**Background**

Builders of machining centres buy the bare frame and add their own guards, covers, control cabinet and tool changer. They need a three-axis gantry machining frame with its drives and spindle, for milling plates, moulds and machine beds. It works in a heated hall, under coolant and chips, for two shifts a day.

**Goals**

- A clamping surface of 5 m by 2 m, with 28 mm T-slots to DIN 650, for work of up to 15 t.
- Work 2 m wide and 1.1 m high passes through the gantry under the raised spindle nose.
- Working travels of 5.0 m lengthwise, 2.6 m across and 1.0 m upright, at 10, 10 and 9 m/min.
- A spindle of 15 kW (18.5 kW for short times) and 4,500 rpm, for ISO 7388-1 size 50 tools of up to 25 kg.
- The upright axis holds its place if any supply fails.

**Constraints**

- Within 13.5 m long, 5.3 m wide and 5.8 m high at every position, and under 42 t.
- No single piece over 9 m long, so that it can be brought into the hall.
- It carries the buyer's covers: 60 kg at each end of both horizontal axes.
- Coolant must drain from every hollow that it can reach.
- 400 V three-phase supply. The cabinet stands apart, and its lines end at sockets on the frame. Stopping follows IEC 60204-1, category 1.
- 30 frames a year, at a middle price.
- The maker is a machine-tool works. Its milling machine is too small for the large parts: their faces can only be ground and their holes drilled. Costly dedicated tooling can't be paid off at this volume.

## Design

**What moves, and what it costs in length**

The first choice is whether the work or the gantry travels 5 m. A travelling gantry needs a shorter bed, and its 13 t or so is less than a loaded table. But it needs two drives kept in step, its guides take the cutting force at the end of a tall lever, and the spindle's cables must travel 5 m too. I have 13.5 m of floor, so I fix the gantry and move the table. The bed becomes 10.05 m long.

That is over the 9 m limit for one piece, so the bed has two lengths. Equal halves would put the seam through the front corners of the wings that carry the columns. I put it at 2.2 m from the front instead. The main length is then 7.87 m, and each rail runs across the seam, with its nearest joint 1.2 m away. Ten M20 bolts and two pins hold the seam.

The table weighs about 7 t, so with 15 t of work the guides carry 22 t. Two size 65 roller rails, 1,200 mm apart, have nine blocks each: 220 kN / 18 = 12 kN per block. So many blocks are there to support a thin, 5 m table evenly. Wedges of 8 degrees press the rails against ground shoulders, and set screws press one row of blocks against shoulders under the table.

**A 6.3 m screw**

A rack would avoid a long screw, but it needs two preloaded pinions to lose its backlash. I take an 80 mm ball screw, 6,300 mm between shoulders. As a plain bar with fixed ends it whirls near 550 rpm. A 16 mm lead would need 625 rpm for 10 m/min, and would rely on supports in between to stop the whirling; 25 mm needs only 400.

Between its ends alone the screw would sag by wL⁴/384EI = 3.8 mm. Two sprung bronze rests carry it at the thirds. Skis on the nut's bracket press each rest down by 55 mm as the nut passes.

At 0.5 m/s² the 22 t takes 11 kN. The turning screw, ½mr²(2π/lead)², acts like 12 t more and the large pulley like 10 t, so I need 22 kN, some more for the motor's own rotor, and about 2 kN for friction. A 38 Nm servo coupled directly gives only 8 kN. Through a 30:112 toothed belt it gives 38 × 3.73 × 2π / 0.025 × 0.85 = 30 kN, and 60 kN at its peak, at 1,490 of its 2,000 rpm. The screw is also stretched between its housings with 17 kN, so at that peak one housing can take up to 77 kN. Each of its four M16 screws must then clamp 128 kN, at a friction of 0.15. Grade 12.9 gives about 139 kN at 90% of yield, but tightening scatters by more than that margin. So the joint isn't proven: it needs larger screws or a stop behind the housing before release.

**A ram that hangs in front of its beam**

The spindle gives 15 kW / (2π × 1,000 / 60) = 143 Nm at 1,000 rpm, or 2.9 kN at the edge of a 100 mm cutter. At its lowest, the nose hangs 1,430 mm below the ram's guide. That overhang governs the upper half of the machine.

The saddle and ram weigh about 3 t and pull the beam forward. Two rails on the beam's face would carry that weight sideways. I lay one size 55 rail on top, where the weight presses straight down, and one low on the front. With levers of 0.64 and 0.86 m, the weight puts at most 30 × 0.64 / 0.86 = 22 kN on the lower pair of blocks. The same pull twists the beam, so it is a closed, ribbed box about 1 m high and deep.

For the ram I weigh roller rails against sliding ways. Sliding faces damp better, and with this overhang chatter is the danger. The ways run on PTFE liners, and six taper gibs set the play to 0.01 mm. A 2.9 kN side force at the nose puts 9.5 kN on the lower gib, or 0.3 MPa.

The cross axis has a 63 × 16 screw and a 22 Nm servo with a 2:1 belt, which give 14.6 kN. At 0.5 m/s² the 3 t, screw and pulley take 6 kN and the cut 2.9 kN; the rest is for rotor and friction. The motor slides into the beam from behind; in line with the screw it would stand out of the beam's end, where the covers go.

The upright axis has a 50 × 10 screw, a 3:1 planetary reducer and a 22 Nm servo at 2,700 of its 3,000 rpm. I limit its current to three quarters to spare the screw, which leaves 26 kN. The ram and spindle weigh about 14 kN, which would use over half of that all day. Two 50 mm oil cylinders at 29 to 38 bar push up with 11 to 15 kN instead. If they fail, the motor's 35 Nm brake holds 35 × 3 × 2π / 0.010 = 66 kN, before losses.

The spindle is a bought cartridge. Its motor stands in front of the ram, and a 40:60 belt turns 6,750 rpm into 4,500.

**Thirty sets of castings a year**

Bed, table, columns, beam, saddle and ram are sand-cast grey iron. Welded steel would need no patterns, but it damps less and these ribbed boxes would need very much welding. At 30 a year, wooden patterns pay. Main walls are mostly 35 mm and ribs 25 mm, and windows let the cores be held and cleaned out. Most seats are raised or open faces that a grinder reaches; holes are drilled in jigs. The table's T-slots are cored and then ground.

One design of screw end serves all three axes, so five equal sets of 60 degree bearings, caps and locknuts do. The four X and Y housings come from one pattern. Nut brackets are milled from continuous-cast iron. Covers, arms and guards are cut from steel sheet and plate. Rails, screws, bearings, motors, reducer, cylinders and the energy chains are bought.

**Lines, drains and the order of building**

Lines enter at three sockets on the right column, rise inside it and cross to the saddle in a closed energy chain of 135 mm radius. A loop behind the ram has a mean radius of only 61 mm. There the spindle's power runs in four single cores of 8.5 mm; one thick cable would be bent too sharply. The table needs only an oil line, in a small chain inside the bed.

The bed's channel drains through a sump at the front. The spindle belt's tray drains into the room round the cartridge, and that through the ram's floor.

The bed is levelled and pinned first. Then come rails, rests, the X screw and the table, which is screwed to its blocks from above, under threaded plugs. Columns and beam follow, are squared, and are pinned last. Between each nut bracket and the casting that it drives lies a plate that is ground to the measured gap, so no screw is forced into line. The saddle is fitted with its Z screw on the bench. The ram goes in from the front, before its keepers. The Y drive comes out from behind, and the spindle belt is reached through a cover in front.

**Check against the brief**

- Clamping surface: met, 5.0 × 2.0 m with nine slots.
- Load of 15 t: met in the guides, at 12 kN per block when it is spread, against a rating of some 200 kN. A load on one end is to be tested.
- Passage: met, 2.27 m between the columns and 1.25 m under the nose. Over work 1.1 m high, only a tool shorter than 150 mm clears.
- Travels: met, 5.0, 2.6 and 1.0 m, with overtravel before the buffers.
- Speeds: met by screws and motors. The cross screw turns at 625 rpm, and its motor at 1,250 of its 3,000 rpm; the others are worked out above.
- Spindle: power and speed met. The 25 kg tool is to be tested in the cartridge.
- Holding the ram: met by the brake, 66 kN against 14 kN.
- Size: met, 12.3 m long, 4.8 m wide and 5.2 m high with the ram raised.
- Mass: about 37 t by estimate; to be weighed.
- Longest piece: met, 7.87 m.
- Covers: met. 300 N on each arm or bracket gives under 15 MPa in its bar, and at most about 40 MPa in its foot, which is screwed down at one side and twists. S235 yields at 235 MPa, or about 135 in shear. The arms are soft sideways: the buyer must be asked if his covers tie each pair.
- Drainage: to be tested with coolant.
- Supply and sockets: met. The category 1 stop is to be tested with the buyer's cabinet.
- 30 a year at a middle price: not costed; castings and bought units must be priced first.
- Two shifts a day: the lives of screws, guides and bearings aren't shown, and must be worked out for a mix of cuts and loads.
- The maker's machines: open for the ram's 190 mm cartridge seat, which can't be drilled; how it is bored must be settled.

Some weak spots stay open. The ram's ways are ground as cast, not hardened, so they depend on oil and wipers; their wear is still to be worked out. With 0.01 mm of play in the guide, the lowered nose can move by about 0.02 mm each way; the buyer has yet to say if his moulds allow it. The screw's rests are moving parts under the table, where they are hard to reach; a way to change them must be drawn.

design.py (build123d, millimetres) builds the pieces and their assembly, and ends with product, the parts list, where each made piece names the folder of its shop programs. Its other words: bodies: what moves as one, the first standing still; joins: how the copies of a body hold; joints: a tree, each at 0 in the pose drawn; stops: copies that meet at the end of a range; couples: gears, screws, belts and cables; followers: pushed along until they touch; springs: their two ends; cables: drawn only; order: each copy with the way it comes from, and how far; show: about six seconds of the product at work; stands: false if it is held, hung or bolted down; mounted: what a wall, door or bench holds; carries: the load of its use; yearly: how many are made in a year; spec: the ratings, loads, sizes and flows of such a product; drives: what moves each axis; tools: tool points with their payload; unit: two parts of one bought reducer or screw; tolerances: datums, sizes and fits that matter, by piece. Part 1 of 5:

FILE: design.py
"""Double-column gantry machining frame, size 5022: moving table (X), saddle on a fixed beam (Y), ram (Z) and a belted spindle.

x runs along the beam, y along the bed, z up. The frame's castings share one datum: the floor, midway between the columns' front faces.
"""
import functools
import math
from typing import NamedTuple

from build123d import *

X, Y, Z = Vector(1, 0, 0), Vector(0, 1, 0), Vector(0, 0, 1)
CUT, KEEP = Mode.SUBTRACT, Mode.INTERSECT
SIDES = (1, -1)

# ---------------------------------------------------------------- sizes
X_STROKE, Y_STROKE = 2550, 1350  # each way from the middle to the buffers; the last 50 are overtravel
Z_STROKE, Z_OVER = 1000, 20  # up from the lowest working place, and on to the buffers
WALL, RIB, CORE_R = 35, 25, 12  # cast walls, ribs and the radius in cored corners
# The big castings are shaped by cores all round, so their walls have no draft


class Guide(NamedTuple):
    """A roller guideway with long flanged blocks, to ISO 12090-1."""
    width: float
    rail_height: float
    pitch: float
    screw: int
    screw_length: int
    grip: float
    height: float
    block_width: float
    block_length: float
    holes: tuple
    length: float


GUIDE_65 = Guide(63, 53, 150, 16, 60, 31, 90, 170, 232, (142, 110), 3300)  # with the catalogue's double hole pitch: the table only presses these rails down
GUIDE_55 = Guide(53, 44, 60, 14, 50, 24, 70, 140, 232, (116, 95), 3960)
BLOCK_FLANGE, BLOCK_GAP, RAIL_GAP, RELIEF, NIPPLE = 25, 11, 0.1, (5, 2), (8, 12, 13)  # a block's oil nipple: across, long, under its top
WEDGE_LENGTH, WEDGE_WIDTH, WEDGE_BAR, WEDGE_ANGLE, WEDGE_SPAN, WEDGE_GROOVE, WEDGE_SCREWS = 1980, 22, 24, 8, (-5, 5), -11, (8, 260)
OVERHANG = 2  # of a rail past its seat, so that the wedge presses on the rail alone

TRUNK_HOLE, BRANCH_HOLE, LEAD_HOLE = 110, 80, 16  # cable ways
GROMMETS, GROMMET_DEEP, GROMMET_FLANGE = {TRUNK_HOLE: (98, 2), BRANCH_HOLE: (68, 2), LEAD_HOLE: (6, 0.6)}, 25, (14, 4)  # bore and oversize

# Bed
BED_FRONT, SEAM, BED_REAR = -5500, -3300, 4550
FOOT_X, FOOT_HIGH, DECK_Z, CHANNEL_Z, LIP_X = 700, 50, 490, 345, 1015
X_RAIL_X, X_RAIL_Z, X_RAIL_MID, X_RAIL_LENGTHS = 600, 520, -450, 3
MAIN_BAYS, FRONT_BAYS = 16, 5
RIB_HOLE_X, RIB_HOLE_Z, RIB_HOLE_D = 410, 260, 130
DECK_PAD_X, DECK_PAD_Y, DECK_PAD_LENGTH = (270, 460), (-4950, 4025), 250
LIP_PAD_FIRST, LIP_PAD_PITCH, LIP_PAD_LENGTH = -4920, 600, 170
ARM_X, ARM_Z, ARM_PAD, ARM_LENGTH, ARM_HIGH, ARM_THICK, ARM_FOOT = 666, 432, 15, 1080, 170, 12, 115
ARM_BEND, ARM_HOLE_IN, ARM_HOLES, TAB = 20, 88, (-55, 0, 55), (130, 70, 10)
WING_WAY = (780, 240, 100)  # y, z and diameter of the cable way from column to bed
ANCHOR_D, ANCHOR_CORED, LEVEL_THREAD, LEVEL_ASIDE = 26, 30, 24, 48  # for an M24 foundation bolt, and the levelling screw beside it
SUMP, DRAIN_D, LEAD_BOSS = (60, 15), 25, (44, 20)  # the channel drains through the front dam; the leads leave it above the wet
REST_Y, REST_Z, REST_BAR, REST_SADDLE, REST_STROKE, REST_DIP = (255, 2355), 435, (186, 30, 50), 18, 60, 55  # rests under the X screw
REST_ROD, REST_ROD_X, REST_SPRING, REST_POCKET = (20, 190), 48, (7, 50, 300), 54  # the spring: wire, outside, fitted length
ROLLER, ROLLER_STUD, STUD_PLAIN = (32, 14), (12, 1.5, 25), 12  # cam follower KR32: next to the roller its stud is plain, h7
SKI_FLAT, SKI_RAMP, SKI_ANGLE, SKI_TOP, SKI_TAB, SKI_THICK = (-90, 200), 240, 15, -20, 65, 12

# Table
TABLE_Y, TABLE_LENGTH, TABLE_WIDTH, TABLE_TOP, TABLE_PLATE = -420, 5000, 2000, 850, 50
TABLE_SEAT = X_RAIL_Z + GUIDE_65.height
TABLE_BOX, TABLE_SIDE, TABLE_RIB_PITCH, TABLE_END, END_PLATE = 2200, 970, 250, 2470, 10
SLOTS, SLOT_PITCH, SLOT_NECK, SLOT_WIDE, SLOT_HIGH = 9, 200, 28, 48, 21  # DIN 650 T-slots, size 28, for M24
X_BLOCKS, X_BLOCK_PITCH, BLOCK_PAD = 9, 500, 190
DATUM, PUSH_LUG, PUSH_UNDER = (20, 10), (3, 22, 40, 22), 11  # shoulder and lug beside each block of the right row
PLUG, PLUG_REACH = (30, 1.5, 12), 15  # DIN 906 plugs close the holes over the screws
TABLE_BAND = TABLE_TOP - TABLE_PLATE - RIB  # the underside of the slots' floors
END_ARCH = [(0, 725), (600, 690), (830, 620), (930, 620), (TABLE_SIDE, 650), (TABLE_SIDE, TABLE_BAND)]

# Columns
COLUMN_X, COLUMN_DEEP, COLUMN_TOE, TOE_HIGH, SLOPE_TOP, HEAD_Z, COLUMN_TOP = (1150, 1750), 1000, -300, 450, 800, 1920, 2270
HEAD_PROUD, FLARE_X, HEAD_FLANGE, PAD = 15, 1050, 50, 16  # PAD: how far cast pads stand out, and panels lie in
COLUMN_RIBS, COLUMN_HOLE_Y, COLUMN_HOLE_Z = (480, 950, 1430, 1900), (325, 670), (1190, 1980)
FOOT_POCKETS, FOOT_POCKET_Z, HEAD_POCKETS, HEAD_POCKET_Z = (-100, 205, 500, 800), (FOOT_HIGH, 230), (150, 385, 620, 860), (2060, 2220)
POCKET_DEEP, WING_FLANGE, COLUMN_FLANGE = 110, 45, 40
PANEL_X, PANEL_Y, PANEL_Z, TOE_R = (1225, 1670), (60, 940), (945, 1850), 80
GUARD_PAD_Y, GUARD_PAD_Z = (-225, -75), (265, 395)
SOCKET_X, SOCKET_Z, SOCKET_PLATE, HOSE_HOLE = 1450, 700, (400, 280, 6), (1540, 1060)  # on the right column's back
TANK_X, TANK_Z, TANK_D, TANK_LENGTH, TANK_CLAMP_Z, PUMP_AT, EARTH_AT = 1300, 1180, 220, 800, (1330, 1720), (1560, 1270), (1550, 890)

# Beam
BEAM_X, BEAM_BOTTOM, BEAM_TOP, BEAM_BACK, BEAM_FACE, RECESS_Y, LIP_Y = 2000, 2480, 3490, 1000, 30, 200, 150
BEAM_RIB_PITCH, HAUNCH_X, SOLE = 345, 450, 45
SCALE_Z, BELLOWS_X, BELLOWS_Y = (3210, 3290), (1795, BEAM_X), RECESS_Y - PAD - 8
TOP_RAIL, LOW_RAIL = (210, 3500), (20, 2640)  # y and z of the seats
Y_WEDGES, Y_BLOCK_X = 2, 420
Y_PAD_X, SPARE_X = ((-1880, -1450), (1660, 1990)), (-1850, -1760)  # the spare threads take the housing of a longer screw
LOOP_X, LOOP_Y, LOOP_Z, LOOP_HOLE_X = 106, 142, (3050, 3320), 98  # the energy chain to the saddle; its lower run passes over the far housing's pad
CHAIN_D, CHAIN_END_X, CHAIN_END, CHAIN_BORE = 80, -10, (40, 128), (44, 65)
CHAIN_SPARE = 60  # of a chain's shorter run is still straight when its axis meets a buffer
LOOP_BEND = CHAIN_END_X - CHAIN_END[0] / 2 - Y_STROKE / 2 - CHAIN_SPARE - (LOOP_Z[1] - LOOP_Z[0]) / 2
TROUGH_X, TROUGH_LIPS, TROUGH_SHEET = (-1420, -50), (30, 60), 2
Y_WINDOW = ((1440, 1960), 250)  # in the beam's back, for the Y drive
BRACKET_LENGTH, BRACKET_SECTION, BRACKET_FOOT, BRACKET_TIP = 360, (80, 60, 5), (160, 70, 12), (90, 80, 6)
BRACKET_AT, BRACKET_HOLES = ((215, 3468), (75, 2590)), (65, 98)

# Saddle, ram and spindle
SADDLE_X, SADDLE_BOTTOM, SADDLE_TOP, SADDLE_BACK, SADDLE_WAIST, SADDLE_REAR, PEDESTAL_TOP = 540, 2530, 3880, -30, 100, 310, 3970
CHANNEL_X, CHANNEL_Y, CHEEK_X = 170, -55, (282, 352)
WAY_X, WAY_Y, WAY_Z, LINER, PLAY = (170, 280), (-295, -235), (SADDLE_BOTTOM, SADDLE_TOP), 2, 0.005  # the gibs are set to 0.01 of play
KEEPER_X, KEEPER_THICK, KEEPER_SCREW_X, KEEPER_PITCH, KEEPER_SCREWS = (214, 364), 50, 324, 110, 6
GIB_BACK, GIB_TAPER, GIB_WIDE, GIB_LONG, GIB_IN, GIB_SLOT, GIB_X = 20, 100, 63, 560, 15, 64, 250  # taper gibs 1:100
GIB_SCREW_UP, GIB_PUSH_ASIDE = 11, 18
GIB_PLATE, WIPER, WIPER_PRESS, RETAINER, WIPER_WIDE, COLLAR_BACK = 12, 3, 0.4, 3, 27, -207  # on both ends of both ways
RAM_X, RAM_FRONT, RAM_BACK, RAM_BOTTOM, RAM_TOP, RAM_WALL = 210, -620, -245, 1280, 3980, 30
RAM_WINDOW_X, RAM_WINDOWS, RAM_RIBS, RAM_OPENING = 130, (3030, 3390, 3750), (2640, 2870, 3210, 3570), (1545, 2580)
TRAY_FLOOR, TRAY_WALL, SERVICE_X, PORT_BLOCK = 1572, 40, 135, ((56, 84), 60, 40)  # the belt's tray and the spindle's services
TRAY_LOW, TRAY_DRAIN, RAM_DRAIN, RAM_FLOOR = 1435, (90, 30), (150, -310, 20), 40  # the tray drains into the room round the cartridge, and that through its floor: place and diameter
SHELF_X, SHELF_FRONT, SHELF_TOP, SHELF_PLATE, BRIDGE_Z, RAM_ENTRY = 175, -895, 1650, 30, 1760, (116, 2800)
SPINDLE_Y, CARTRIDGE_D, CARTRIDGE_FLANGE, CARTRIDGE_PCD, CARTRIDGE_LENGTH, NOSE = -440, 190, (250, 35), 224, 260, 180
CYLINDER_AT, CYLINDER_D, ROD_D, CYLINDER_FLANGE = (350, -135), 63, 28, (100, 25)
CYLINDER_STROKE, PISTON, CYLINDER_CAP, CYLINDER_HEAD, PIPE, CYLINDER_PORT = 1100, (50, 40), 20, 70, (39, 12, 8), (85, 45)  # the pipe: aside, outside, bore
YOKE_POST, YOKE_POST_AT, YOKE_THICK = (60, 140, 160), (180, -330), 40
MANIFOLD_AT, OILER_AT, SENSOR_BOX_AT, TOP_HOLE = (0, 170), (210, 250), (-210, 250), (-70, 25)  # on top of the saddle
OIL_BORE_X, OIL_BORE_Z, OIL_BORE_IN, OIL_BORE_D, OIL_SLOT = 250, 3825, 15, 8, (80, 8)  # oil to the ram's ways
OIL_HOLE, OIL_POCKET, OIL_GROOVE = 6, (20, 2), (6, 100)  # through a gib, in its back, and the zigzag's width and step
TABLE_OILER, OIL_WAY = (150, 1420), (125, 900)  # x and y from the table's middle; where the oil line comes up through the bed
OIL_CHAIN_D, OIL_CHAIN_R, OIL_CHAIN_BORE = 50, 75, 32  # the energy chain that takes that line to the table
OIL_END_AT, OIL_END, OIL_END_BODY = (155, 1145), (OIL_CHAIN_D, 70), 30  # its two end brackets, one over the other at mid stroke
OIL_BEND_Y = OIL_END_AT[1] + OIL_END[1] / 2 + X_STROKE / 2 + CHAIN_SPARE + OIL_CHAIN_R
LEDGE_X, LEDGE_Z = (125, 195), TABLE_SEAT - 2 * OIL_CHAIN_R - OIL_CHAIN_D  # in the bed's channel, under that chain's lower run
LEDGE_Y = (OIL_END_AT[1] - OIL_END[1] / 2 - 5, OIL_BEND_Y + X_STROKE / 2)


class Feed(NamedTuple):
    """A ball screw with its double nut (DIN 69051) and the nut's bracket. The nut's sizes are."""
    d: float
    lead: float
    span: float
    nut_d: float
    nut_span: tuple
    flange: tuple
    pcd: float
    bolt: int
    half_width: float
    far: float
    rise: float
    hold_x: float
    hold_pitch: float
    hold: int


X_AXIS_Z, X_ENDS, X_NUT_Y = 500, (-1845, 4455), 1260
Y_AXIS, Y_ENDS, Y_NUT_X = (100, 2850), (-1580, 1740), 172
Z_AXIS_Y, Z_END, Z_NUT_Z, Z_SUPPORT_Z = -115, 4010, 2825, (2550, 2620)
X_FEED = Feed(80, 25, X_ENDS[1] - X_ENDS[0], 125, (-115, 205), (165, 30), 145, 12, 95, 88, TABLE_SEAT - X_AXIS_Z, 70, 76, 16)
Y_FEED = Feed(63, 16, Y_ENDS[1] - Y_ENDS[0], 95, (-232, 48), (135, 28), 115, 12, 72, 71, Y_AXIS[0] - SADDLE_BACK, 50, 52, 16)
Z_FEED = Feed(50, 10, Z_END - Z_SUPPORT_Z[1] + 15, 75, (-135, 75), (110, 20), 93, 10, 62, 55, Z_AXIS_Y - RAM_BACK, 40, 52, 16)
BRACKET_LONG, BRACKET_CORNER, NUT_PILOT, NUT_FIT, NUT_RELIEF = 110, 25, 55, 0.03, 1
FITTING = 10  # a plate under each bracket, ground at assembly to bring the nut into line with its screw
NUT_HOLES = (15, 45)  # degrees each way from both sides: hole pattern 2 of DIN 69051
X_BUFFER, Y_BUFFER, Z_BUFFER = (150, 86, 400), (136, 69, 130), (116, 64, 50)  # outside, bore, length
BUFFER_PCD, Z_BUFFER_PCD, BUFFER_FOOT, STRIKER = 116, 97, 12, 6

# One screw end serves all three axes; its sizes run outward from the screw's shoulder
JOURNAL_D, BEARING_D, BEARING_WIDE, COLLAR_D, COLLAR_LONG = 50, 100, 60, 60, 50
HOUSING_SPAN, HOUSING_HALF, WING_HALF, WING_THICK, WING_HOLE_X, WING_HOLE_Z, THROAT_D = (-40, 70), 75, 150, 40, 125, (-15, 45), 76
HOUSING_DRAFT, HOUSING_PAD = 1.5, (96, 154)
SEAL_D, SEAL_WIDE, CAP_D, CAP_THICK, CAP_PCD, SPACER_LONG, LOCKNUT = 80, 8, 140, 16, 120, 28, (75, 25)
SHAFT_D, PULLEY_AT, PULLEY_WIDE, KEY, WASHER = 35, 130, 60, (10, 8, 45), (56, 8)
LEAD_IN, BUSH_EDGE, SEAL_OVER = 1, 0.5, 0.3
CAP_GAP = 1  # under the cap's flange, so that its spigot clamps outer rings that are up to 0.75 under width
STRETCH_GAP = 2  # behind the far bearings of X and Y: the locknut draws the screw 0.15 and 0.08 longer (2 K; 17 and 10 kN), and a warmer screw slides
Z_HOUSING, Z_HOUSING_HOLE, Z_SUPPORT_HALF = (460, 190), (200, 55), (80, 50)
PIN_SOCKET, PIN_SLOT, PIN_FREE = 28, 14, 10.5  # of two blind pins the second lies in a slot or a wider hole, so that their distance may scatter
SUPPORT_PIN_X, SUPPORT_PIN_SEAT = 44, 27  # two pins set the Z support under the housing; so much of each hole is reamed
LANTERN_D, LANTERN_BORE, LANTERN_LONG, LANTERN_PCD, LANTERN_WINDOW, REDUCER_PILOT = 200, 123, 340, 170, (268, 90), 130
REDUCER_LONG, REDUCER_RATIO, REDUCER_HUB, COUPLING_SPAN = 220, 3, 66, (230, 370)

# Belts, 8 mm pitch: teeth of the two pulleys and the belt's length
BELT_PITCH, BELT_WIDE, BELT_BACK, PITCH_LINE = 8, 50, 2.7, 0.686
X_BELT, Y_BELT, SPINDLE_BELT = (30, 112, 1200), (30, 60, 1800), (40, 60, 1064)
SLACK, TAKE_UP = 14, 4  # how far a motor slides to slacken and to tighten its belt
JACK, JACK_REACH, JACK_GAP = (40, 50, 12), 10, SLACK + TAKE_UP
SERVO_SQUARE, SERVO_FLANGE, SERVO_PILOT, SERVO_PCD, SERVO_SHOULDER = 176, 18, 114.3, 200, 30
X_SERVO, Y_SERVO, Z_SERVO, ENCODER = 345, 240, 280, (130, 50)
POWER_REACH, SIGNAL_REACH, PLUG_LONG, PLUG_OUT = 100, 185, 50, 40
PLUGS = {"X motor plug": (40, 1.5), "Motor plug": (23, 1), "Encoder plug": (17, 1)}  # threads; no two kinds fit each other's socket
MOTOR_PLATE, PILLAR, PILLAR_AT, PILOT_PLAY = 20, (40, 105), (135, 85), 0.2  # pillars and bridge are cut from one flat
X_PLATE_SIZE, Y_PLATE_HALF, BRIDGE_LONG = (150, (-190, 125)), 110, 420
HOOD_R, HOOD_DEEP, HOOD_LEG, HOOD_FRONT, HOOD_EAR = PILLAR_AT[0] + PILLAR[0] / 2, 130, 300, 190, (200, -153, -90)  # over the X belt
MAIN_SQUARE, MAIN_LONG, MAIN_PILOT, MAIN_PCD, MAIN_SHAFT_D, MAIN_GLANDS = 250, 470, 230, 265, 38, (-65, -25)  # flange FF265 of IEC 60072
# The limit switches sense the X and Y nut brackets, and a dog on the Z bracket, across an air gap
SWITCH, SWITCH_HEAD, SWITCH_HOLES, SWITCH_GAP, X_LEAD_WAY, Y_LEAD_WAY, DOG = (60, 30, 20), (24, 27), 36, 2, 80, 105, (40, 50, 25)
X_SWITCH_Y, X_SWITCH_Z, Y_SWITCH_X, Z_SWITCH_X, Z_SWITCH_Z = (-1370, 3780), 383, (-1265, 1500), -74, (2735, 3805)
CLIP, CLIP_PITCH, CLIP_X, CLIP_Z = (28, 16, 16), 16, -143, (2950, 3400, 3865)  # cable clamps behind the ram
GRIP, GRIP_BORE, GRIP_Z = (56, 30, 44), (44, 33), (3200, 2700)  # they hold the ram's loop on saddle and ram
GRIP_Y = CHANNEL_Y - 14  # a pad stands the loop off the heads of the Y nut's screws

# ISO metric threads: pitch, clearance hole (ISO 273), head diameter and key (ISO 4762)
METRIC = {5: (0.8, 5.5, 8.5, 4), 6: (1, 6.6, 10, 5), 8: (1.25, 9, 13, 6), 10: (1.5, 11, 16, 8), 12: (1.75, 13.5, 18, 10),
          14: (2, 15.5, 21, 12), 16: (2, 17.5, 24, 14), 20: (2.5, 22, 30, 17), 24: (3, 26, 36, 19)}
DRILL_POINT = math.tan(math.radians(31))
PLAIN_WASHER = 2.5
LOCK_WASHERS = {6: (6.5, 10.8, 1.8), 8: (8.7, 13.5, 2.5), 12: (13, 19.5, 2.5)}  # bore, outside and height of a wedge-locking pair (DIN 25201-4)


# ---------------------------------------------------------------- sketch and feature helpers
def about(centre, size):
    return centre - size / 2, centre + size / 2


def both(span):
    return [tuple(span), (-span[1], -span[0])]


def row(count, pitch, centre=0):
    return [centre + (k - (count - 1) / 2) * pitch for k in range(count)]


def circle_of(count, pcd, start=0):
    return [(pcd / 2 * math.cos(a), pcd / 2 * math.sin(a)) for a in (math.radians(start + 360 * k / count) for k in range(count))]


def corners(u, v):
    return [(a * u, b * v) for a in SIDES for b in SIDES]


def flipped(points):
    return [(-u, v) for u, v in reversed(points)]


def symmetric(half):
    return half + flipped([p for p in half if p[0]])


def polygon(*outlines, r=0):
    with BuildSketch() as sketch:
        for points in outlines:
            Polygon(*points, align=None)
        if r:
            fillet(sketch.vertices(), r)
    return sketch.sketch


def panes(us, vs, r=0):
    """A rectangle for each pair of spans."""
    with BuildSketch() as sketch:
        for (u0, u1), (v0, v1) in ((u, v) for u in us for v in vs):
            with Locations(((u0 + u1) / 2, (v0 + v1) / 2)):
                RectangleRounded(u1 - u0, v1 - v0, r) if r else Rectangle(u1 - u0, v1 - v0)
    return sketch.sketch


def discs(points, d):
    with BuildSketch() as sketch, Locations(*points):
        Circle(d / 2)
    return sketch.sketch


def slots(points, length, width, angle=0):
    with BuildSketch() as sketch, Locations(*points):
        SlotOverall(length, width, rotation=angle)
    return sketch.sketch


def prism(axis, sketch, *spans, mode=Mode.ADD):
    """Extrudes a sketch over each span of an axis. The sketch lies in (y, z) for x, in (x, z) for y, in (x, y) for z."""
    plane, way = {"x": (Plane.YZ, X), "y": (Plane.XZ, Y), "z": (Plane.XY, Z)}[axis]
    for length in {round(abs(b - a), 4) for a, b in spans}:
        faces = [Pos(way * min(a, b)) * (plane * face) for a, b in spans if round(abs(b - a), 4) == length for face in sketch.faces()]
        extrude(faces, length, way, mode=mode)


def turned(points, mode=Mode.ADD):
    """Revolves an outline of (diameter, z) about z."""
    revolve(Plane.XZ * polygon([(d / 2, z) for d, z in points]).face(), Axis.Z, mode=mode)


def ring(bore, outside, z0, z1):
    return [(bore, z0), (outside, z0), (outside, z1), (bore, z1)]


def frame(origin, z_way, y_way=None):
    return Location(Plane(origin, x_dir=y_way and y_way.cross(z_way), z_dir=z_way))


# ---------------------------------------------------------------- holes and screws
class Bore(NamedTuple):
    """A drilled hole along -z of its place; tap: the thread's diameter, reach: its depth, fine: its pitch, if not coarse."""
    place: Location
    d: float
    depth: float
    tap: int = 0
    reach: float = 0
    sink: float = 0
    reamed: bool = False
    fine: float = 0


def drilled(points, way, d, depth, reamed=False):
    return [Bore(frame(p, -way), d, depth, reamed=reamed) for p in points]


def tapped(places, m, reach, depth=None, fine=0):
    pitch = fine or METRIC[m][0]
    return [Bore(place, round(m - pitch + 0.001, 1), depth or reach + math.ceil(2 * pitch), m, reach, fine=fine) for place in places]


def through(points, thick, d=0, m=0):
    """Plain or tapped holes through a plate that lies on z = 0."""
    places = [Pos(x, y, thick) for x, y in points]
    return tapped(places, m, thick + 2 * METRIC[m][0]) if m else [Bore(p, d, thick + 1) for p in places]


@functools.cache
def drill_shape(d, depth, tap, reach, sink):
    mouth = [(tap, 0), (tap, -reach), (d, -reach)] if tap else [(sink, 0), (d, (d - sink) / 2)] if sink else [(d, 0)]
    with BuildPart() as hole:
        turned([(0, 0), *mouth, (d, -depth), (0, -depth - d / 2 * DRILL_POINT)])
    return hole.part.solid()


def drill(bores):
    add([b.place * drill_shape(*b[1:6]) for b in bores], mode=CUT)


def threads_of(bores):
    return [{"male": False, "d": b.tap, "pitch": b.fine or METRIC[b.tap][0], "from": b.place.position, "to": (b.place * Pos(0, 0, -b.reach)).position} for b in bores if b.tap]


class Screws(NamedTuple):
    """A set of like screws. Each place is the face under a head; grip is what they clamp; lock: the height of a locking washer, which is part of the grip."""
    standard: str
    m: int
    length: int
    grip: float
    places: list
    lock: float = 0

    @property
    def name(self):
        return f"{ {'ISO4762': 'Cap screw', 'ISO4017': 'Bolt', 'ISO10642': 'Flat screw', 'ISO4026': 'Set screw', 'ISO7380': 'Button screw'}[self.standard]} M{self.m}x{self.length}"

    def at(self, *stations):
        return self._replace(places=[s * p for s in stations for p in self.places])

    def locked(self):
        """On locking washers: a screw that clamps less than its own diameter stretches too little to stay tight."""
        high = LOCK_WASHERS[self.m][2]
        return self._replace(grip=self.grip + high, places=[p * Pos(0, 0, high) for p in self.places], lock=high)

    def clear(self):
        return [Bore(p, METRIC[self.m][1], self.grip + 1, sink=2.25 * self.m * (self.standard == "ISO10642")) for p in self.places]

    def clear_from_joint(self):
        """The same holes, drilled from the joint face, where the heads lie in a pocket."""
        return [b._replace(place=b.place * Pos(0, 0, -self.grip) * Rot(180, 0, 0)) for b in self.clear()]

    def taps(self, through=0):
        places = [p * Pos(0, 0, -self.grip) for p in self.places]
        return tapped(places, self.m, through + 2 * METRIC[self.m][0] if through else math.ceil(self.length - self.grip + 1.5 * METRIC[self.m][0]))

    def access(self, above, wall):
        """Holes that let heads and key through a wall whose outside lies so far above the seats."""
        return [Bore(p * Pos(0, 0, above), METRIC[self.m][2] + 2, wall + 1) for p in self.places]


def screws(m, length, grip, way, seats, standard="ISO4762"):
    return Screws(standard, m, length, grip, [frame(p, -way) for p in seats])


class Dowels(NamedTuple):
    """ISO 2338 pins. Each place is in the joint face, with z toward the piece that is put on, or that the pin is driven through."""
    d: int
    length: int
    places: list

    def at(self, *stations):
        return self._replace(places=[s * p for s in stations for p in self.places])

    def fixed(self, depth=0):
        return [Bore(p, self.d, depth or self.length / 2 + 2, reamed=True) for p in self.places]

    def loose(self, wall):
        return [Bore(p * Rot(180, 0, 0), self.d, wall + 2, reamed=True) for p in self.places]


# ---------------------------------------------------------------- where the units stand
def pitch_d(teeth):
    return teeth * BELT_PITCH / math.pi


def centres(belt):
    small, large, length = pitch_d(belt[0]), pitch_d(belt[1]), belt[2]
    straight = length - math.pi * (small + large) / 2
    return round((straight + math.sqrt(straight ** 2 - 2 * (large - small) ** 2)) / 4, 1)


X_DRIVE_END, X_FAR_END = frame((0, X_ENDS[1], X_AXIS_Z), Y, Z), frame((0, X_ENDS[0], X_AXIS_Z), -Y, Z)
Y_DRIVE_END, Y_FAR_END = frame((Y_ENDS[1], *Y_AXIS), X, -Y), frame((Y_ENDS[0], *Y_AXIS), -X, -Y)
Z_DRIVE_END = Pos(0, Z_AXIS_Y, Z_END)
X_NUT, Y_NUT, Z_NUT = frame((0, X_NUT_Y, X_AXIS_Z), Y, Z), frame((Y_NUT_X, *Y_AXIS), X, -Y), frame((0, Z_AXIS_Y, Z_NUT_Z), Z, -Y)
STAND_OFF = PILLAR[1] + MOTOR_PLATE
X_MOTOR = frame((0, BED_REAR + STAND_OFF, X_AXIS_Z - centres(X_BELT)), -Y, -X)
X_PLATE = X_MOTOR * Rot(0, 0, -90)  # a motor plate's y points to the driven pulley
Y_MOTOR = frame((Y_ENDS[1] + PULLEY_AT - SERVO_SHOULDER, Y_AXIS[0] + centres(Y_BELT), Y_AXIS[1]), X, -Y)  # slid in through the beam's back
BRIDGE_Y = (Y_MOTOR.position.Y - BEAM_BACK - PILLAR[1], Y_MOTOR.position.Y - BEAM_BACK)
PILLARS = [X_PLATE * Pos(s * PILLAR_AT[0], 0, 0) for s in SIDES]
HOOD_AT = frame((0, BED_REAR, X_AXIS_Z), Y, Z)
LANTERN_AT = Z_DRIVE_END * Pos(0, 0, HOUSING_SPAN[1])
REDUCER_AT = LANTERN_AT * Pos(0, 0, LANTERN_LONG)
Z_MOTOR = frame(REDUCER_AT.position + Z * REDUCER_LONG, -Z, Y)
Z_SUPPORT_AT = Pos(0, Z_AXIS_Y, Z_SUPPORT_Z[1])
SPINDLE_AT = Pos(0, SPINDLE_Y, RAM_BOTTOM)
MAIN_MOTOR = frame((0, SPINDLE_Y - centres(SPINDLE_BELT), SHELF_TOP + SHELF_PLATE), -Z, Y)
RELEASE_AT = Pos(0, SPINDLE_Y, BRIDGE_Z)
SHELF_PLATE_Y = (SHELF_FRONT - MAIN_MOTOR.position.Y - JACK_GAP, 132)
# A jack plate's bolt pushes across the gap along -z; it lies at +y, and the plate's own screws at -y
X_JACK = frame((0, X_PLATE_SIZE[1][1] + JACK_GAP, MOTOR_PLATE), Y, -Z)
Y_JACK = frame((0, BRIDGE_Y[0] - JACK_GAP, MOTOR_PLATE), -Y, Z)
SHELF_JACKS = [frame((s * (SHELF_X - TRAY_WALL / 2), SHELF_PLATE_Y[0], SHELF_PLATE), -Y, Z) for s in SIDES]
TRAY_COVER_AT = frame((0, SHELF_FRONT, TRAY_FLOOR), -Y, Z)
TABLE_AT = Pos(0, TABLE_Y, 0)
CYLINDERS = [Pos(s * CYLINDER_AT[0], CYLINDER_AT[1], SADDLE_TOP) for s in SIDES]
YOKE_Z = RAM_TOP + YOKE_POST[2]

# A rail line: z runs along it, y stands out from its seat, the wedges lie at +x
X_LINES = [frame((s * X_RAIL_X, X_RAIL_MID, X_RAIL_Z), s * Y, Z) for s in SIDES]
Y_LINES = [frame((0, *TOP_RAIL), X, Z), frame((0, *LOW_RAIL), -X, -Y)]
X_RAILS = [line * Pos(0, 0, z) for line in X_LINES for z in row(X_RAIL_LENGTHS, GUIDE_65.length)]
X_WEDGE_COUNT = X_RAIL_LENGTHS * GUIDE_65.length // WEDGE_LENGTH
X_WEDGES = [line * Pos(GUIDE_65.width / 2, 0, z) * Rot(-90, 0, 0) for line in X_LINES for z in row(X_WEDGE_COUNT, WEDGE_LENGTH)]
Y_WEDGE_PLACES = [line * Pos(GUIDE_55.width / 2, 0, z) * Rot(-90, 0, 0) for line in Y_LINES for z in row(Y_WEDGES, WEDGE_LENGTH)]
X_BLOCK_PLACES = [frame((s * X_RAIL_X, y, X_RAIL_Z), Y, Z) for s in SIDES for y in row(X_BLOCKS, X_BLOCK_PITCH, TABLE_Y)]
TOP_BLOCKS, LOW_BLOCKS = ([line * Pos(0, 0, s * Y_BLOCK_X) * Rot(0, 90 + 90 * s, 0) for s in SIDES] for line in Y_LINES)  # nipples inward
ARMS = [frame((s * ARM_X, y + e * ARM_PAD, ARM_Z), s * e * Z, e * Y) for y, e in ((BED_FRONT, -1), (BED_REAR, 1)) for s in SIDES]
BRACKETS = [frame((s * BEAM_X, y, z), s * X, s * Z) for s in SIDES for y, z in BRACKET_AT]
KEEPER_LONG = (WAY_Z[1] - WAY_Z[0]) / 2 - 1
WAY_MID, WAY_END = sum(WAY_Z) / 2, {1: WAY_Z[1], -1: WAY_Z[0]}
WAY_SEAT, KEEPER_SEAT = WAY_Y[1] + LINER, WAY_Y[0] - LINER
WAY_CORNERS = corners(1, 1)  # side and end
KEEPERS = [frame((s * KEEPER_SCREW_X, KEEPER_SEAT, WAY_END[e] - e * KEEPER_LONG / 2), -Y, s * Z) for s, e in WAY_CORNERS]
# A gib's place is on its face at the guide's end, with y outward. The left cheek has none: it is the ram's solid datum
FRONT_GIBS = [frame((s * GIB_X, KEEPER_SEAT, WAY_END[e]), -Y, e * Z) for s, e in WAY_CORNERS]
SIDE_GIBS, DATUM_FACES = ([frame((s * CHEEK_X[0], sum(WAY_Y) / 2, WAY_END[e]), s * X, e * Z) for e in SIDES] for s in SIDES)
GIB_MID = -GIB_IN - GIB_LONG / 2
RESTS = [frame((0, y, REST_Z), Y, Z) for y in REST_Y]
REST_SEAT = REST_Z - REST_BAR[1] / 2 - REST_STROKE
SPRING_SEAT = REST_Z - REST_BAR[1] / 2 - REST_SPRING[2]
GUIDE_END = REST_SEAT + REST_BAR[1] - REST_ROD[1] - 20  # the rods' guides are open below
SKIS = [frame((x, X_NUT_Y - BRACKET_LONG / 2, X_AXIS_Z), X, Z) for x in (X_FEED.half_width, -X_FEED.half_width - SKI_THICK)]
CHAIN_ENDS = [frame((CHAIN_END_X, RECESS_Y - PAD, LOOP_Z[0]), -Y, Z), frame((CHAIN_END_X, SADDLE_WAIST, LOOP_Z[1]), Y, Z)]
OIL_ENDS = [frame((*OIL_END_AT, LEDGE_Z), Z, Y), frame((*OIL_END_AT, TABLE_SEAT), -Z, Y)]
TROUGH_AT = frame((sum(TROUGH_X) / 2, RECESS_Y, LOOP_Z[0] - CHAIN_D / 2 - TROUGH_SHEET), -X, Z)
GRIPS = [frame((RAM_ENTRY[0], GRIP_Y, GRIP_Z[0]), -Y, Z), frame((RAM_ENTRY[0], RAM_BACK, GRIP_Z[1]), Y, Z)]
END_PLATES = [frame((0, s * TABLE_END, 0), s * Y, Z) for s in SIDES]
X_SWITCHES = [Pos(0, y, X_SWITCH_Z) for y in X_SWITCH_Y]
Y_SWITCHES = [frame((x, RECESS_Y, Y_AXIS[1]), -Y, -X) for x in Y_SWITCH_X]
Z_SWITCHES = [frame((Z_SWITCH_X, CHANNEL_Y, z), -Y, s * X) for z, s in zip(Z_SWITCH_Z, (-1, 1))]
DOG_AT = frame((Z_FEED.half_width, Z_AXIS_Y - CHANNEL_Y + SWITCH_HEAD[1] + SWITCH_GAP + DOG[0] / 2, -BRACKET_LONG / 2), X, Z)  # on the Z bracket
CLIPS = [frame((CLIP_X, CHANNEL_Y, z), -Y, Z) for z in CLIP_Z]
BED_LEAD_WAYS = [Pos(x, y, CHANNEL_Z + LEAD_BOSS[1]) for x, y in (*[(X_LEAD_WAY, y) for y in X_SWITCH_Y], OIL_WAY)]
BEAM_LEAD_WAYS = [frame((x, RECESS_Y, Y_AXIS[1] + Y_LEAD_WAY), -Y) for x in Y_SWITCH_X]
EARTH = frame((EARTH_AT[0], COLUMN_DEEP, EARTH_AT[1]), Y, Z)
SOCKET_PLATE_AT = frame((SOCKET_X, COLUMN_DEEP, SOCKET_Z), Y, Z)
SOCKET_PITCH = 110
SOCKETS = [SOCKET_PLATE_AT * Pos(x, 0, SOCKET_PLATE[2]) for x in row(3, SOCKET_PITCH)]
TANK_CLAMPS = [frame((TANK_X, COLUMN_DEEP, z), Y, Z) for z in TANK_CLAMP_Z]
PUMP = frame((PUMP_AT[0], COLUMN_DEEP, PUMP_AT[1]), Y, Z)
MANIFOLD, SADDLE_OILER, SENSOR_BOX = (Pos(*at, SADDLE_TOP) for at in (MANIFOLD_AT, OILER_AT, SENSOR_BOX_AT))
TABLE_OILER_AT = frame((*TABLE_OILER, TABLE_SEAT + 10), -Z, Y)
GUARD_AT = Y_DRIVE_END * Pos(0, -WING_THICK / 2, HOUSING_SPAN[1] + 2)
GUARD_LONG, GUARD_HALF, GUARD_HIGH, GUARD_SHEET = 176, 92, 112, 2


# ---------------------------------------------------------------- screws and dowels
def rail_screws(g):
    return screws(g.screw, g.screw_length, g.grip, -Y, [(0, g.grip, z) for z in row(g.length // g.pitch, g.pitch)])


def block_screws(g, length, wall):
    return screws(g.screw, length, wall, -Y, [(x, g.height + wall, z) for x, z in corners(g.holes[0] / 2, g.holes[1] / 2)])


def nut_screws(f):
    holes = [p for a in NUT_HOLES for s in SIDES for p in circle_of(2, f.pcd, s * a)]
    return foot_screws(f.bolt, f.flange[1] // 5 * 5 + 25, f.flange[1], holes)


def hold_screws(f, length, wall):
    """Through a wall and the fitting plate into a nut bracket."""
    return screws(f.hold, length, wall + FITTING, -Y, [(x, f.rise + wall, z - BRACKET_LONG / 2) for x, z in corners(f.hold_x, f.hold_pitch / 2)])


def hold_dowels(f):
    return Dowels(16, 60, [frame((s * f.hold_x, f.rise - FITTING / 2, -BRACKET_LONG / 2), Y) for s in SIDES])


def carrier_holes(hold, dowels):
    """In the wall that a nut bracket is screwed to."""
    wall = hold.grip - FITTING
    return hold._replace(grip=wall).clear_from_joint() + dowels._replace(places=[p * Pos(0, 0, FITTING / 2) for p in dowels.places]).loose(wall)


def on_way_end(s, e, m, length, grip, seat, points, standard="ISO4762"):
    return screws(m, length, grip, -e * Z, [(s * x, y, WAY_END[e] + e * seat) for x, y in points], standard)


def buffer_screws(m, pcd):
    return screws(m, 25, BUFFER_FOOT, -Z, [(x, y, BUFFER_FOOT) for x, y in circle_of(2, pcd)])


def foot_screws(m, length, grip, points):
    return screws(m, length, grip, -Z, [(x, y, grip) for x, y in points])


def among(screw_set, y0, y1):
    return screw_set._replace(places=[p for p in screw_set.places if y0 < p.position.Y < y1])


BUFFER_SEAT = Pos(0, 0, HOUSING_SPAN[0]) * Rot(180, 0, 0)
WEDGE_HIGH = WEDGE_SPAN[1] - WEDGE_GROOVE
WEDGE_SCREW = screws(8, 30, WEDGE_HIGH, -Z, [(WEDGE_WIDTH / 2, y, WEDGE_SPAN[1]) for y in row(*WEDGE_SCREWS)], "ISO7380")
X_RAIL_SCREWS, Y_RAIL_SCREWS = rail_screws(GUIDE_65).at(*X_RAILS), rail_screws(GUIDE_55).at(*Y_LINES)
X_BLOCK_SCREWS = block_screws(GUIDE_65, 60, 40).at(*X_BLOCK_PLACES)
TOP_BLOCK_SCREWS, LOW_BLOCK_SCREWS = (block_screws(GUIDE_55, 55, WALL).at(*places) for places in (TOP_BLOCKS, LOW_BLOCKS))
X_HOLD, Y_HOLD, Z_HOLD = hold_screws(X_FEED, 80, 40), hold_screws(Y_FEED, 65, SADDLE_BACK - CHANNEL_Y), hold_screws(Z_FEED, 65, RAM_WALL)
X_DOWELS, Y_DOWELS, Z_DOWELS = (hold_dowels(f) for f in (X_FEED, Y_FEED, Z_FEED))
PUSH_X = X_RAIL_X + GUIDE_65.block_width / 2
PUSH_SCREWS = screws(10, 30, 0, -X, [(PUSH_X + 30, y, TABLE_SEAT - PUSH_UNDER) for y in row(X_BLOCKS, X_BLOCK_PITCH)], "ISO4026")
SKI_HOLES = corners(30, 45)
SKI_SCREWS = Screws("ISO4762", 10, 30, SKI_THICK, [frame((s * (X_FEED.half_width + SKI_THICK), v, u - BRACKET_LONG / 2), s * X) for s in SIDES for u, v in SKI_HOLES])
HOUSING_SCREWS = screws(16, 70, WING_THICK, -Y, [(s * WING_HOLE_X, WING_THICK / 2, z) for s in SIDES for z in WING_HOLE_Z])
HOUSING_DOWELS = Dowels(10, 50, [frame((s * WING_HOLE_X, -WING_THICK / 2, sum(WING_HOLE_Z) / 2), Y) for s in SIDES])
CAP_SCREWS = screws(8, 30, CAP_THICK, -Z, [(x, y, HOUSING_SPAN[1] + CAP_THICK) for x, y in circle_of(6, CAP_PCD)])
BUFFER_SCREWS, Z_BUFFER_SCREWS = buffer_screws(8, BUFFER_PCD), buffer_screws(6, Z_BUFFER_PCD)
HOUSING_LONG = HOUSING_SPAN[1] - HOUSING_SPAN[0]
Z_HOUSING_SCREWS = screws(16, 140, HOUSING_LONG, -Z, [(x, y, HOUSING_SPAN[1]) for x, y in corners(*Z_HOUSING_HOLE)])
Z_HOUSING_DOWELS = Dowels(10, 50, [Pos(s * Z_HOUSING_HOLE[0], 0, HOUSING_SPAN[0]) for s in SIDES])
LANTERN_SCREWS = screws(10, 130, HOUSING_LONG, Z, [(x, y, HOUSING_SPAN[0]) for x, y in circle_of(4, LANTERN_PCD, 45)])
REDUCER_SCREWS = foot_screws(10, 35, 16, circle_of(4, LANTERN_PCD))
Z_SUPPORT_DEEP = Z_SUPPORT_HALF[1] + CHANNEL_Y - Z_AXIS_Y
Z_SUPPORT_SCREWS = screws(12, 130, Z_SUPPORT_DEEP, Y, [(x, -Z_SUPPORT_HALF[1], z - 35) for x, z in corners(64, 18)])
Z_SUPPORT_DOWELS = Dowels(10, 50, [frame((s * SUPPORT_PIN_X, CHANNEL_Y - Z_AXIS_Y, (Z_SUPPORT_Z[0] - Z_SUPPORT_Z[1]) / 2), -Y) for s in SIDES])
SERVO_SCREWS = screws(12, 35, SERVO_FLANGE, Z, [(x, y, -SERVO_FLANGE) for x, y in circle_of(4, SERVO_PCD, 45)])
PILLAR_SCREWS = screws(12, 150, STAND_OFF + PLAIN_WASHER, Z, [(x, y, -PLAIN_WASHER) for x, y in corners(*PILLAR_AT)])
PILLAR_DOWELS = Dowels(10, 50, [frame((0, y, STAND_OFF), -Z) for y in (-140, 40)])
Y_PLATE_SCREWS = screws(12, 45, MOTOR_PLATE + PLAIN_WASHER, Z, [(x, BRIDGE_Y[1] - y, -PLAIN_WASHER) for x in row(2, 160) for y in (20, 62)])
BRIDGE_SCREWS = screws(12, 130, PILLAR[1], Y, [(s * x, BRIDGE_Y[0], MOTOR_PLATE + PILLAR[0] / 2) for s in SIDES for x in (155, 190)])
JACK_SCREWS = foot_screws(8, 30, JACK[2], [(x, -JACK_REACH) for x in row(2, 22)])
JACK_BOLT = screws(10, 40, 0, -Z, [(0, JACK_REACH, 40 - JACK_GAP)], "ISO4017")
HOOD_BACK_SCREWS = foot_screws(6, 16, GUARD_SHEET, [(s * (HOOD_EAR[0] - 15), y) for s in SIDES for y in (HOOD_EAR[1] + 15, HOOD_EAR[2] - 15)]).locked()
HOOD_SCREWS = {s: screws(6, 16, GUARD_SHEET, -s * X, [(s * (HOOD_R + GUARD_SHEET), y, PILLAR[1] / 2) for y in (-270, -175)]).locked() for s in SIDES}
TRAY_SCREWS = foot_screws(6, 16, GUARD_SHEET, [(s * (SHELF_X - TRAY_WALL / 2), y) for s in SIDES for y in (5, 33)]).locked()
TROUGH_SCREWS = screws(6, 16, TROUGH_SHEET, -X, [(TROUGH_SHEET, 42, z) for z in row(5, 320)]).locked()
CHAIN_END_SCREWS, GRIP_SCREWS = foot_screws(6, 20, 8, [(0, y) for y in row(2, 104)]), foot_screws(6, 20, 8, [(x, 0) for x in row(2, 70)])
OIL_END_SCREWS = foot_screws(6, 20, 8, [(x, -OIL_END_BODY / 2) for x in row(2, 30)])
SHAFT_SCREW = foot_screws(12, 30, WASHER[1], [(0, 0)]).locked()
MAIN_SCREWS = screws(12, 45, 20, Z, [(x, y, -20) for x, y in circle_of(4, MAIN_PCD, 45)])
SHELF_SCREWS = screws(12, 55, SHELF_PLATE + PLAIN_WASHER, Z, [(x, y, -PLAIN_WASHER) for x, y in corners(SHELF_X - TRAY_WALL / 2, 80)])
CARTRIDGE_SCREWS = screws(12, 60, CARTRIDGE_FLANGE[1], Z, [(x, y, -CARTRIDGE_FLANGE[1]) for x, y in circle_of(8, CARTRIDGE_PCD, 22.5)])
RELEASE_SCREWS = foot_screws(12, 45, 20, corners(58, 58))
CYLINDER_SCREWS = foot_screws(10, 45, CYLINDER_FLANGE[1], corners(37, 37))
YOKE_SCREWS = screws(16, 230, YOKE_POST[2] + YOKE_THICK, -Z, [(s * YOKE_POST_AT[0], y, YOKE_Z + YOKE_THICK) for s in SIDES for y in row(2, 80, YOKE_POST_AT[1])])
KEEPER_SCREW = foot_screws(16, 80, KEEPER_THICK, [(0, y) for y in row(KEEPER_SCREWS, KEEPER_PITCH)])
# On the right way's end: the gib plate's screws into keeper and saddle, the pull and push screws of the two gibs, and the wiper's screws
ON_KEEPER, ON_SADDLE = [(235, -335), (335, -335)], [(335, -275), (335, -220)]
PULL_AT = [(GIB_X, KEEPER_SEAT - GIB_SCREW_UP), (CHEEK_X[0] + GIB_SCREW_UP, sum(WAY_Y) / 2)]
PUSH_AT = [(PULL_AT[0][0] + GIB_PUSH_ASIDE, PULL_AT[0][1]), (PULL_AT[1][0], PULL_AT[1][1] - GIB_PUSH_ASIDE)]
WIPER_AT, WIPER_GRIP = [(225, -311), (296, -311), (296, -219), (190, -219)], WIPER - WIPER_PRESS + RETAINER
GIB_PULL = screws(8, 45, GIB_PLATE + GIB_IN, -Y, [(0, GIB_PLATE, GIB_SCREW_UP)])
ARM_SCREWS = screws(12, 35, ARM_THICK, -Y, [(-ARM_HOLE_IN, ARM_THICK, z) for z in ARM_HOLES])
BRACKET_SCREWS = foot_screws(12, 30, BRACKET_FOOT[2], [(x, 0) for x in BRACKET_HOLES])
END_PLATE_SCREWS = screws(8, 25, END_PLATE, -Z, [(x, 750, END_PLATE) for x in row(6, 360)], "ISO10642")
SWITCH_SCREWS = foot_screws(5, 30, SWITCH[2], [(x, 0) for x in row(2, SWITCH_HOLES)])
DOG_SCREWS = foot_screws(6, 35, DOG[2], [(0, y) for y in row(2, 24)])
CLIP_SCREW, EARTH_SCREW = foot_screws(5, 25, CLIP[2], [(0, 0)]), foot_screws(8, 16, 3, [(0, 0)])
SOCKET_PLATE_SCREWS = foot_screws(8, 20, SOCKET_PLATE[2], corners(SOCKET_PLATE[0] / 2 - 15, SOCKET_PLATE[1] / 2 - 15)).locked()
SOCKET_SCREWS = foot_screws(5, 10, 5, corners(32, 78))
CLAMP_SCREWS, PUMP_SCREWS = foot_screws(10, 30, 10, [(x, 0) for x in row(2, 200)]), foot_screws(8, 25, 8, corners(50, 120))
MANIFOLD_SCREWS, OILER_SCREWS = foot_screws(8, 65, 50, corners(45, 25)[::3]), foot_screws(6, 40, 28, [(x, 0) for x in row(2, 80)])
GUARD_SCREWS = screws(6, 16, GUARD_SHEET, -Y, [(x, GUARD_SHEET, z + GUARD_LONG / 2) for x, z in corners(WING_HOLE_X + 5, 60)]).locked()
LUG_X, LUG_Z, LUG_THICK = (925, 1075), (235, 335), 50
SEAM_BOLTS = screws(20, 65, WALL, Y, [(s * x, SEAM - WALL, z) for s in SIDES for x, z in ((330, 410), (440, 410), (675, 230), (760, 260))], "ISO4017")
LUG_BOLTS = screws(20, 90, LUG_THICK, Y, [(s * 1035, SEAM - LUG_THICK, 285) for s in SIDES], "ISO4017")
SEAM_DOWELS = Dowels(16, 60, [frame((s * 385, SEAM, 365), -Y) for s in SIDES])
COLUMN_BOLTS = {s: screws(20, 80, COLUMN_FLANGE, -s * X, [(s * (COLUMN_X[0] + COLUMN_FLANGE), y, z) for y in (COLUMN_TOE + 62, COLUMN_DEEP - 62) for z in row(3, 110, 230)], "ISO4017") for s in SIDES}
COLUMN_DOWELS = {s: Dowels(16, 60, [frame((s * COLUMN_X[0], y, 285), s * X) for y in (COLUMN_TOE + 62, COLUMN_DEEP - 62)]) for s in SIDES}
HEAD_POCKET_X = 1435
BEAM_BOLT_AT = [(COLUMN_X[1] - 55, y) for y in HEAD_POCKETS] + [(x, y) for x in row(2, 66, HEAD_POCKET_X) for y in (50, COLUMN_DEEP - 50)]
BEAM_BOLTS = {s: screws(20, 80, HEAD_FLANGE, Z, [(s * x, y, COLUMN_TOP - HEAD_FLANGE) for x, y in BEAM_BOLT_AT], "ISO4017") for s in SIDES}
BEAM_DOWELS = {s: Dowels(16, 60, [frame((s * (COLUMN_X[1] - 55), y, COLUMN_TOP), -Z) for y in (HEAD_POCKETS[0] + 44, HEAD_POCKETS[-1] - 44)]) for s in SIDES}

# ---------------------------------------------------------------- bed
def rail_seat(g):
    """Shoulder, relief, seat and wedge groove, as (across, high) from the rail's middle."""
    w, lean = g.width / 2, math.tan(math.radians(WEDGE_ANGLE))
    groove = [(w + WEDGE_WIDTH + (h - WEDGE_SPAN[0]) * lean, h) for h in (WEDGE_GROOVE, 5)]
    return [(-w, 8), (-w, -RELIEF[1]), (RELIEF[0] - w, -RELIEF[1]), (RELIEF[0] - w, 0), (w - OVERHANG, 0), (w - OVERHANG, WEDGE_GROOVE), *groove, (w + 45, 5)]


def bays(y0, y1, count):
    pitch = round((y1 - y0 - 2 * WALL + RIB) / count)
    starts = [y0 + WALL + k * pitch for k in range(count)]
    return [(a, a + pitch - RIB) for a in starts[:-1]] + [(starts[-1], y1 - WALL)]


X_SEAT = [(X_RAIL_X - u, X_RAIL_Z + h) for u, h in rail_seat(GUIDE_65)]
BED_OUTLINE = [(FOOT_X, 0), (FOOT_X, 130), (945, 305), (LIP_X, 375), (LIP_X, 475), (990, 475), (922, 340), (865, 340), (710, 505), (690, 505), (690, X_SEAT[0][1]),
               *X_SEAT, (X_SEAT[-1][0], DECK_Z), (265, DECK_Z), (130, CHANNEL_Z), (45, CHANNEL_Z), (45, CHANNEL_Z + 10)]
BED_ROOM = [(12, WALL), (585, WALL), (585, 478), (548, 478), (520, DECK_Z - WALL), (280, DECK_Z - WALL), (145, CHANNEL_Z - WALL), (12, CHANNEL_Z - WALL)]
BED_SIDE_POCKET = [(620, FOOT_HIGH), (1000, FOOT_HIGH), (1000, 305), (848, 305), (690, 478), (620, 478)]
BED_DAM = [(530, 320), (530, DECK_Z + 10), (270, DECK_Z + 10), (150, 380)]
WING_FLOOR = [(690, -560), (1000, COLUMN_TOE), (COLUMN_X[0], COLUMN_TOE), (COLUMN_X[0], COLUMN_DEEP), (1000, COLUMN_DEEP), (690, 1260)]
WING_WALL = [(610, 40), (1110, 40), (1110, 425), (1010, 425), (1010, 375), (940, 310), (850, 312), (690, 482), (610, 482)]
WING_WALLS = (-200, 350, 900)


def bed_anchors(y0, y1, count):
    """One in each side pocket that the wings leave open."""
    return [(s * 662, y, 0) for s in SIDES for y in (sum(room) / 2 for room in bays(y0, y1, count)) if not -600 < y < 1300]


def bed_length(y0, y1, count, out):
    """What both lengths of the bed have. out: the way along y to the free end."""
    end, rooms = (y1 if out > 0 else y0), bays(y0, y1, count)
    pads = [y for y in range(LIP_PAD_FIRST, BED_REAR, LIP_PAD_PITCH) if y0 < y < y1 and not COLUMN_TOE < y < COLUMN_DEEP + LIP_PAD_LENGTH / 2]
    with BuildPart() as bed:
        prism("y", polygon(symmetric(BED_OUTLINE)), (y0, y1))
        prism("y", polygon(symmetric(BED_DAM)), (end, end - out * WALL))
        prism("z", panes(both(DECK_PAD_X), [about(DECK_PAD_Y[out > 0], DECK_PAD_LENGTH)]), (DECK_Z, DECK_Z + PAD))  # levelling pads
        prism("y", panes(both((540, 688)), [about(ARM_Z, ARM_HIGH + 6)]), (end, end + out * ARM_PAD))
        prism("z", panes(both((285, 485)), [sorted((SEAM + out * 55, SEAM + out * 255))], 30), (DECK_Z - WALL - 10, DECK_Z), mode=CUT)  # bolt pockets
        prism("x", panes([about(y, LIP_PAD_LENGTH) for y in pads], [(378, 472)]), *both((LIP_X, LIP_X + PAD)))  # pads for the guards
        prism("z", panes(both((150, 470)), [about(sum(room) / 2, 240) for room in rooms], 50), (0, WALL), mode=CUT)  # core windows
        prism("y", discs([(s * RIB_HOLE_X, RIB_HOLE_Z) for s in SIDES], RIB_HOLE_D), (y0, y1), mode=CUT)
        prism("y", polygon(BED_ROOM, flipped(BED_ROOM), BED_SIDE_POCKET, flipped(BED_SIDE_POCKET), r=CORE_R), *rooms, mode=CUT)
        prism("z", discs([p[:2] for p in bed_anchors(y0, y1, count)], ANCHOR_CORED), (0, FOOT_HIGH + CORE_R), mode=CUT)
    return bed.part


def seam_lugs(out):
    with BuildPart() as lugs:
        prism("y", panes(both(LUG_X), [LUG_Z], 15), (SEAM, SEAM + out * LUG_THICK))
    return lugs.part


REST_GUIDES = [(s * REST_ROD_X, y) for y in REST_Y for s in SIDES]


def level_taps(anchors, aside):
    """Up through a foot, beside each foundation bolt: the thread of a levelling screw."""
    return tapped([frame(Vector(p) + aside, -Z) for p in anchors], LEVEL_THREAD, FOOT_HIGH + 2 * METRIC[LEVEL_THREAD][0])


def bed_wings():
    """They carry the columns; with them, the posts for the screw's housings and the switches, and the chain's ledge."""
    top = (LIP_X - 5, COLUMN_X[0])
    with BuildPart() as wings:
        prism("z", polygon(WING_FLOOR, flipped(WING_FLOOR)), (0, FOOT_HIGH))
        prism("z", panes(both((780, 1040)), [(-140, 280), (420, 840)], 50), (0, FOOT_HIGH), mode=CUT)  # core windows
        prism("z", panes(both((COLUMN_X[0] - WING_FLANGE, COLUMN_X[0])), [(COLUMN_TOE, COLUMN_DEEP)]), (0, TOE_HIGH))
        prism("z", panes(both(top), [(COLUMN_TOE, COLUMN_DEEP)]), (TOE_HIGH - 30, TOE_HIGH))
        prism("z", panes(both(top), [(COLUMN_TOE, COLUMN_TOE + RIB), (COLUMN_DEEP - RIB, COLUMN_DEEP)]), (0, TOE_HIGH))
        prism("y", polygon(WING_WALL, flipped(WING_WALL)), *[about(y, RIB) for y in WING_WALLS])
        prism("z", panes(both(HOUSING_PAD), X_PAD_Y), (CHANNEL_Z - 10, X_PAD_Z))
        prism("z", panes([about(0, SWITCH[0])], [about(y, SWITCH[1] + 6) for y in X_SWITCH_Y]), (CHANNEL_Z, X_SWITCH_Z))
        prism("z", discs([tuple(p.position)[:2] for p in BED_LEAD_WAYS], LEAD_BOSS[0]), (CHANNEL_Z, CHANNEL_Z + LEAD_BOSS[1]))
        prism("z", panes([LEDGE_X], [LEDGE_Y]), (LEDGE_Z - RIB, LEDGE_Z))
        prism("z", discs([(0, y) for y in REST_Y], REST_POCKET + 36), (SPRING_SEAT - 20, REST_SEAT))  # bosses of the screw's rests
        prism("z", discs(REST_GUIDES, REST_ROD[0] + 26), (GUIDE_END, REST_SEAT))
    return wings.part


def bed_holes(y0, y1, count, arms):
    return (among(X_RAIL_SCREWS, y0, y1).taps() + among(WEDGE_SCREW.at(*X_WEDGES), y0, y1).taps() + ARM_SCREWS.at(*arms).taps()
            + level_taps(bed_anchors(y0, y1, count), Y * LEVEL_ASIDE))


FRONT_BED_HOLES = (bed_holes(BED_FRONT, SEAM, FRONT_BAYS, ARMS[:2]) + SEAM_BOLTS.clear_from_joint() + LUG_BOLTS.clear_from_joint() + SEAM_DOWELS.loose(WALL)
                   + drilled([(0, BED_FRONT, CHANNEL_Z - SUMP[1] + DRAIN_D / 2 + 1)], Y, DRAIN_D, WALL + 1))
MAIN_BED_HOLES = (bed_holes(SEAM, BED_REAR, MAIN_BAYS, ARMS[2:]) + SEAM_BOLTS.taps(WALL) + LUG_BOLTS.taps(LUG_THICK) + SEAM_DOWELS.fixed(WALL + 2)
                  + HOUSING_SCREWS.at(X_DRIVE_END, X_FAR_END).taps() + HOUSING_DOWELS.at(X_DRIVE_END, X_FAR_END).fixed()
                  + PILLAR_SCREWS.at(X_PLATE).taps(WALL) + PILLAR_DOWELS.at(*PILLARS).fixed() + HOOD_BACK_SCREWS.at(HOOD_AT).taps() + SWITCH_SCREWS.at(*X_SWITCHES).taps()
                  + [b for s in SIDES for b in COLUMN_BOLTS[s].taps(WING_FLANGE) + COLUMN_DOWELS[s].fixed()]
                  + [Bore(p, LEAD_HOLE, WALL + LEAD_BOSS[1] + 6) for p in BED_LEAD_WAYS] + OIL_END_SCREWS.at(OIL_ENDS[0]).taps()
                  + drilled([(x, y, REST_SEAT) for x, y in REST_GUIDES], -Z, REST_ROD[0], REST_SEAT - GUIDE_END + 2, reamed=True))
X_PAD_Y = [about(y + s * sum(HOUSING_SPAN) / 2, HOUSING_LONG + 10) for y, s in zip(X_ENDS, (-1, 1))]
X_PAD_Z = X_AXIS_Z - WING_THICK / 2


def front_bed_casting():
    with BuildPart() as bed:
        add([bed_length(BED_FRONT, SEAM, FRONT_BAYS, -1), seam_lugs(-1)])
        sump = (BED_FRONT + WALL, BED_FRONT + WALL + SUMP[0])
        prism("z", panes([about(0, 300)], [(sump[0], sump[1] + RIB)]), (CHANNEL_Z - WALL - SUMP[1], CHANNEL_Z - 20))
        prism("z", panes([about(0, 250)], [sump]), (CHANNEL_Z - SUMP[1], CHANNEL_Z + 10), mode=CUT)
    return bed.part
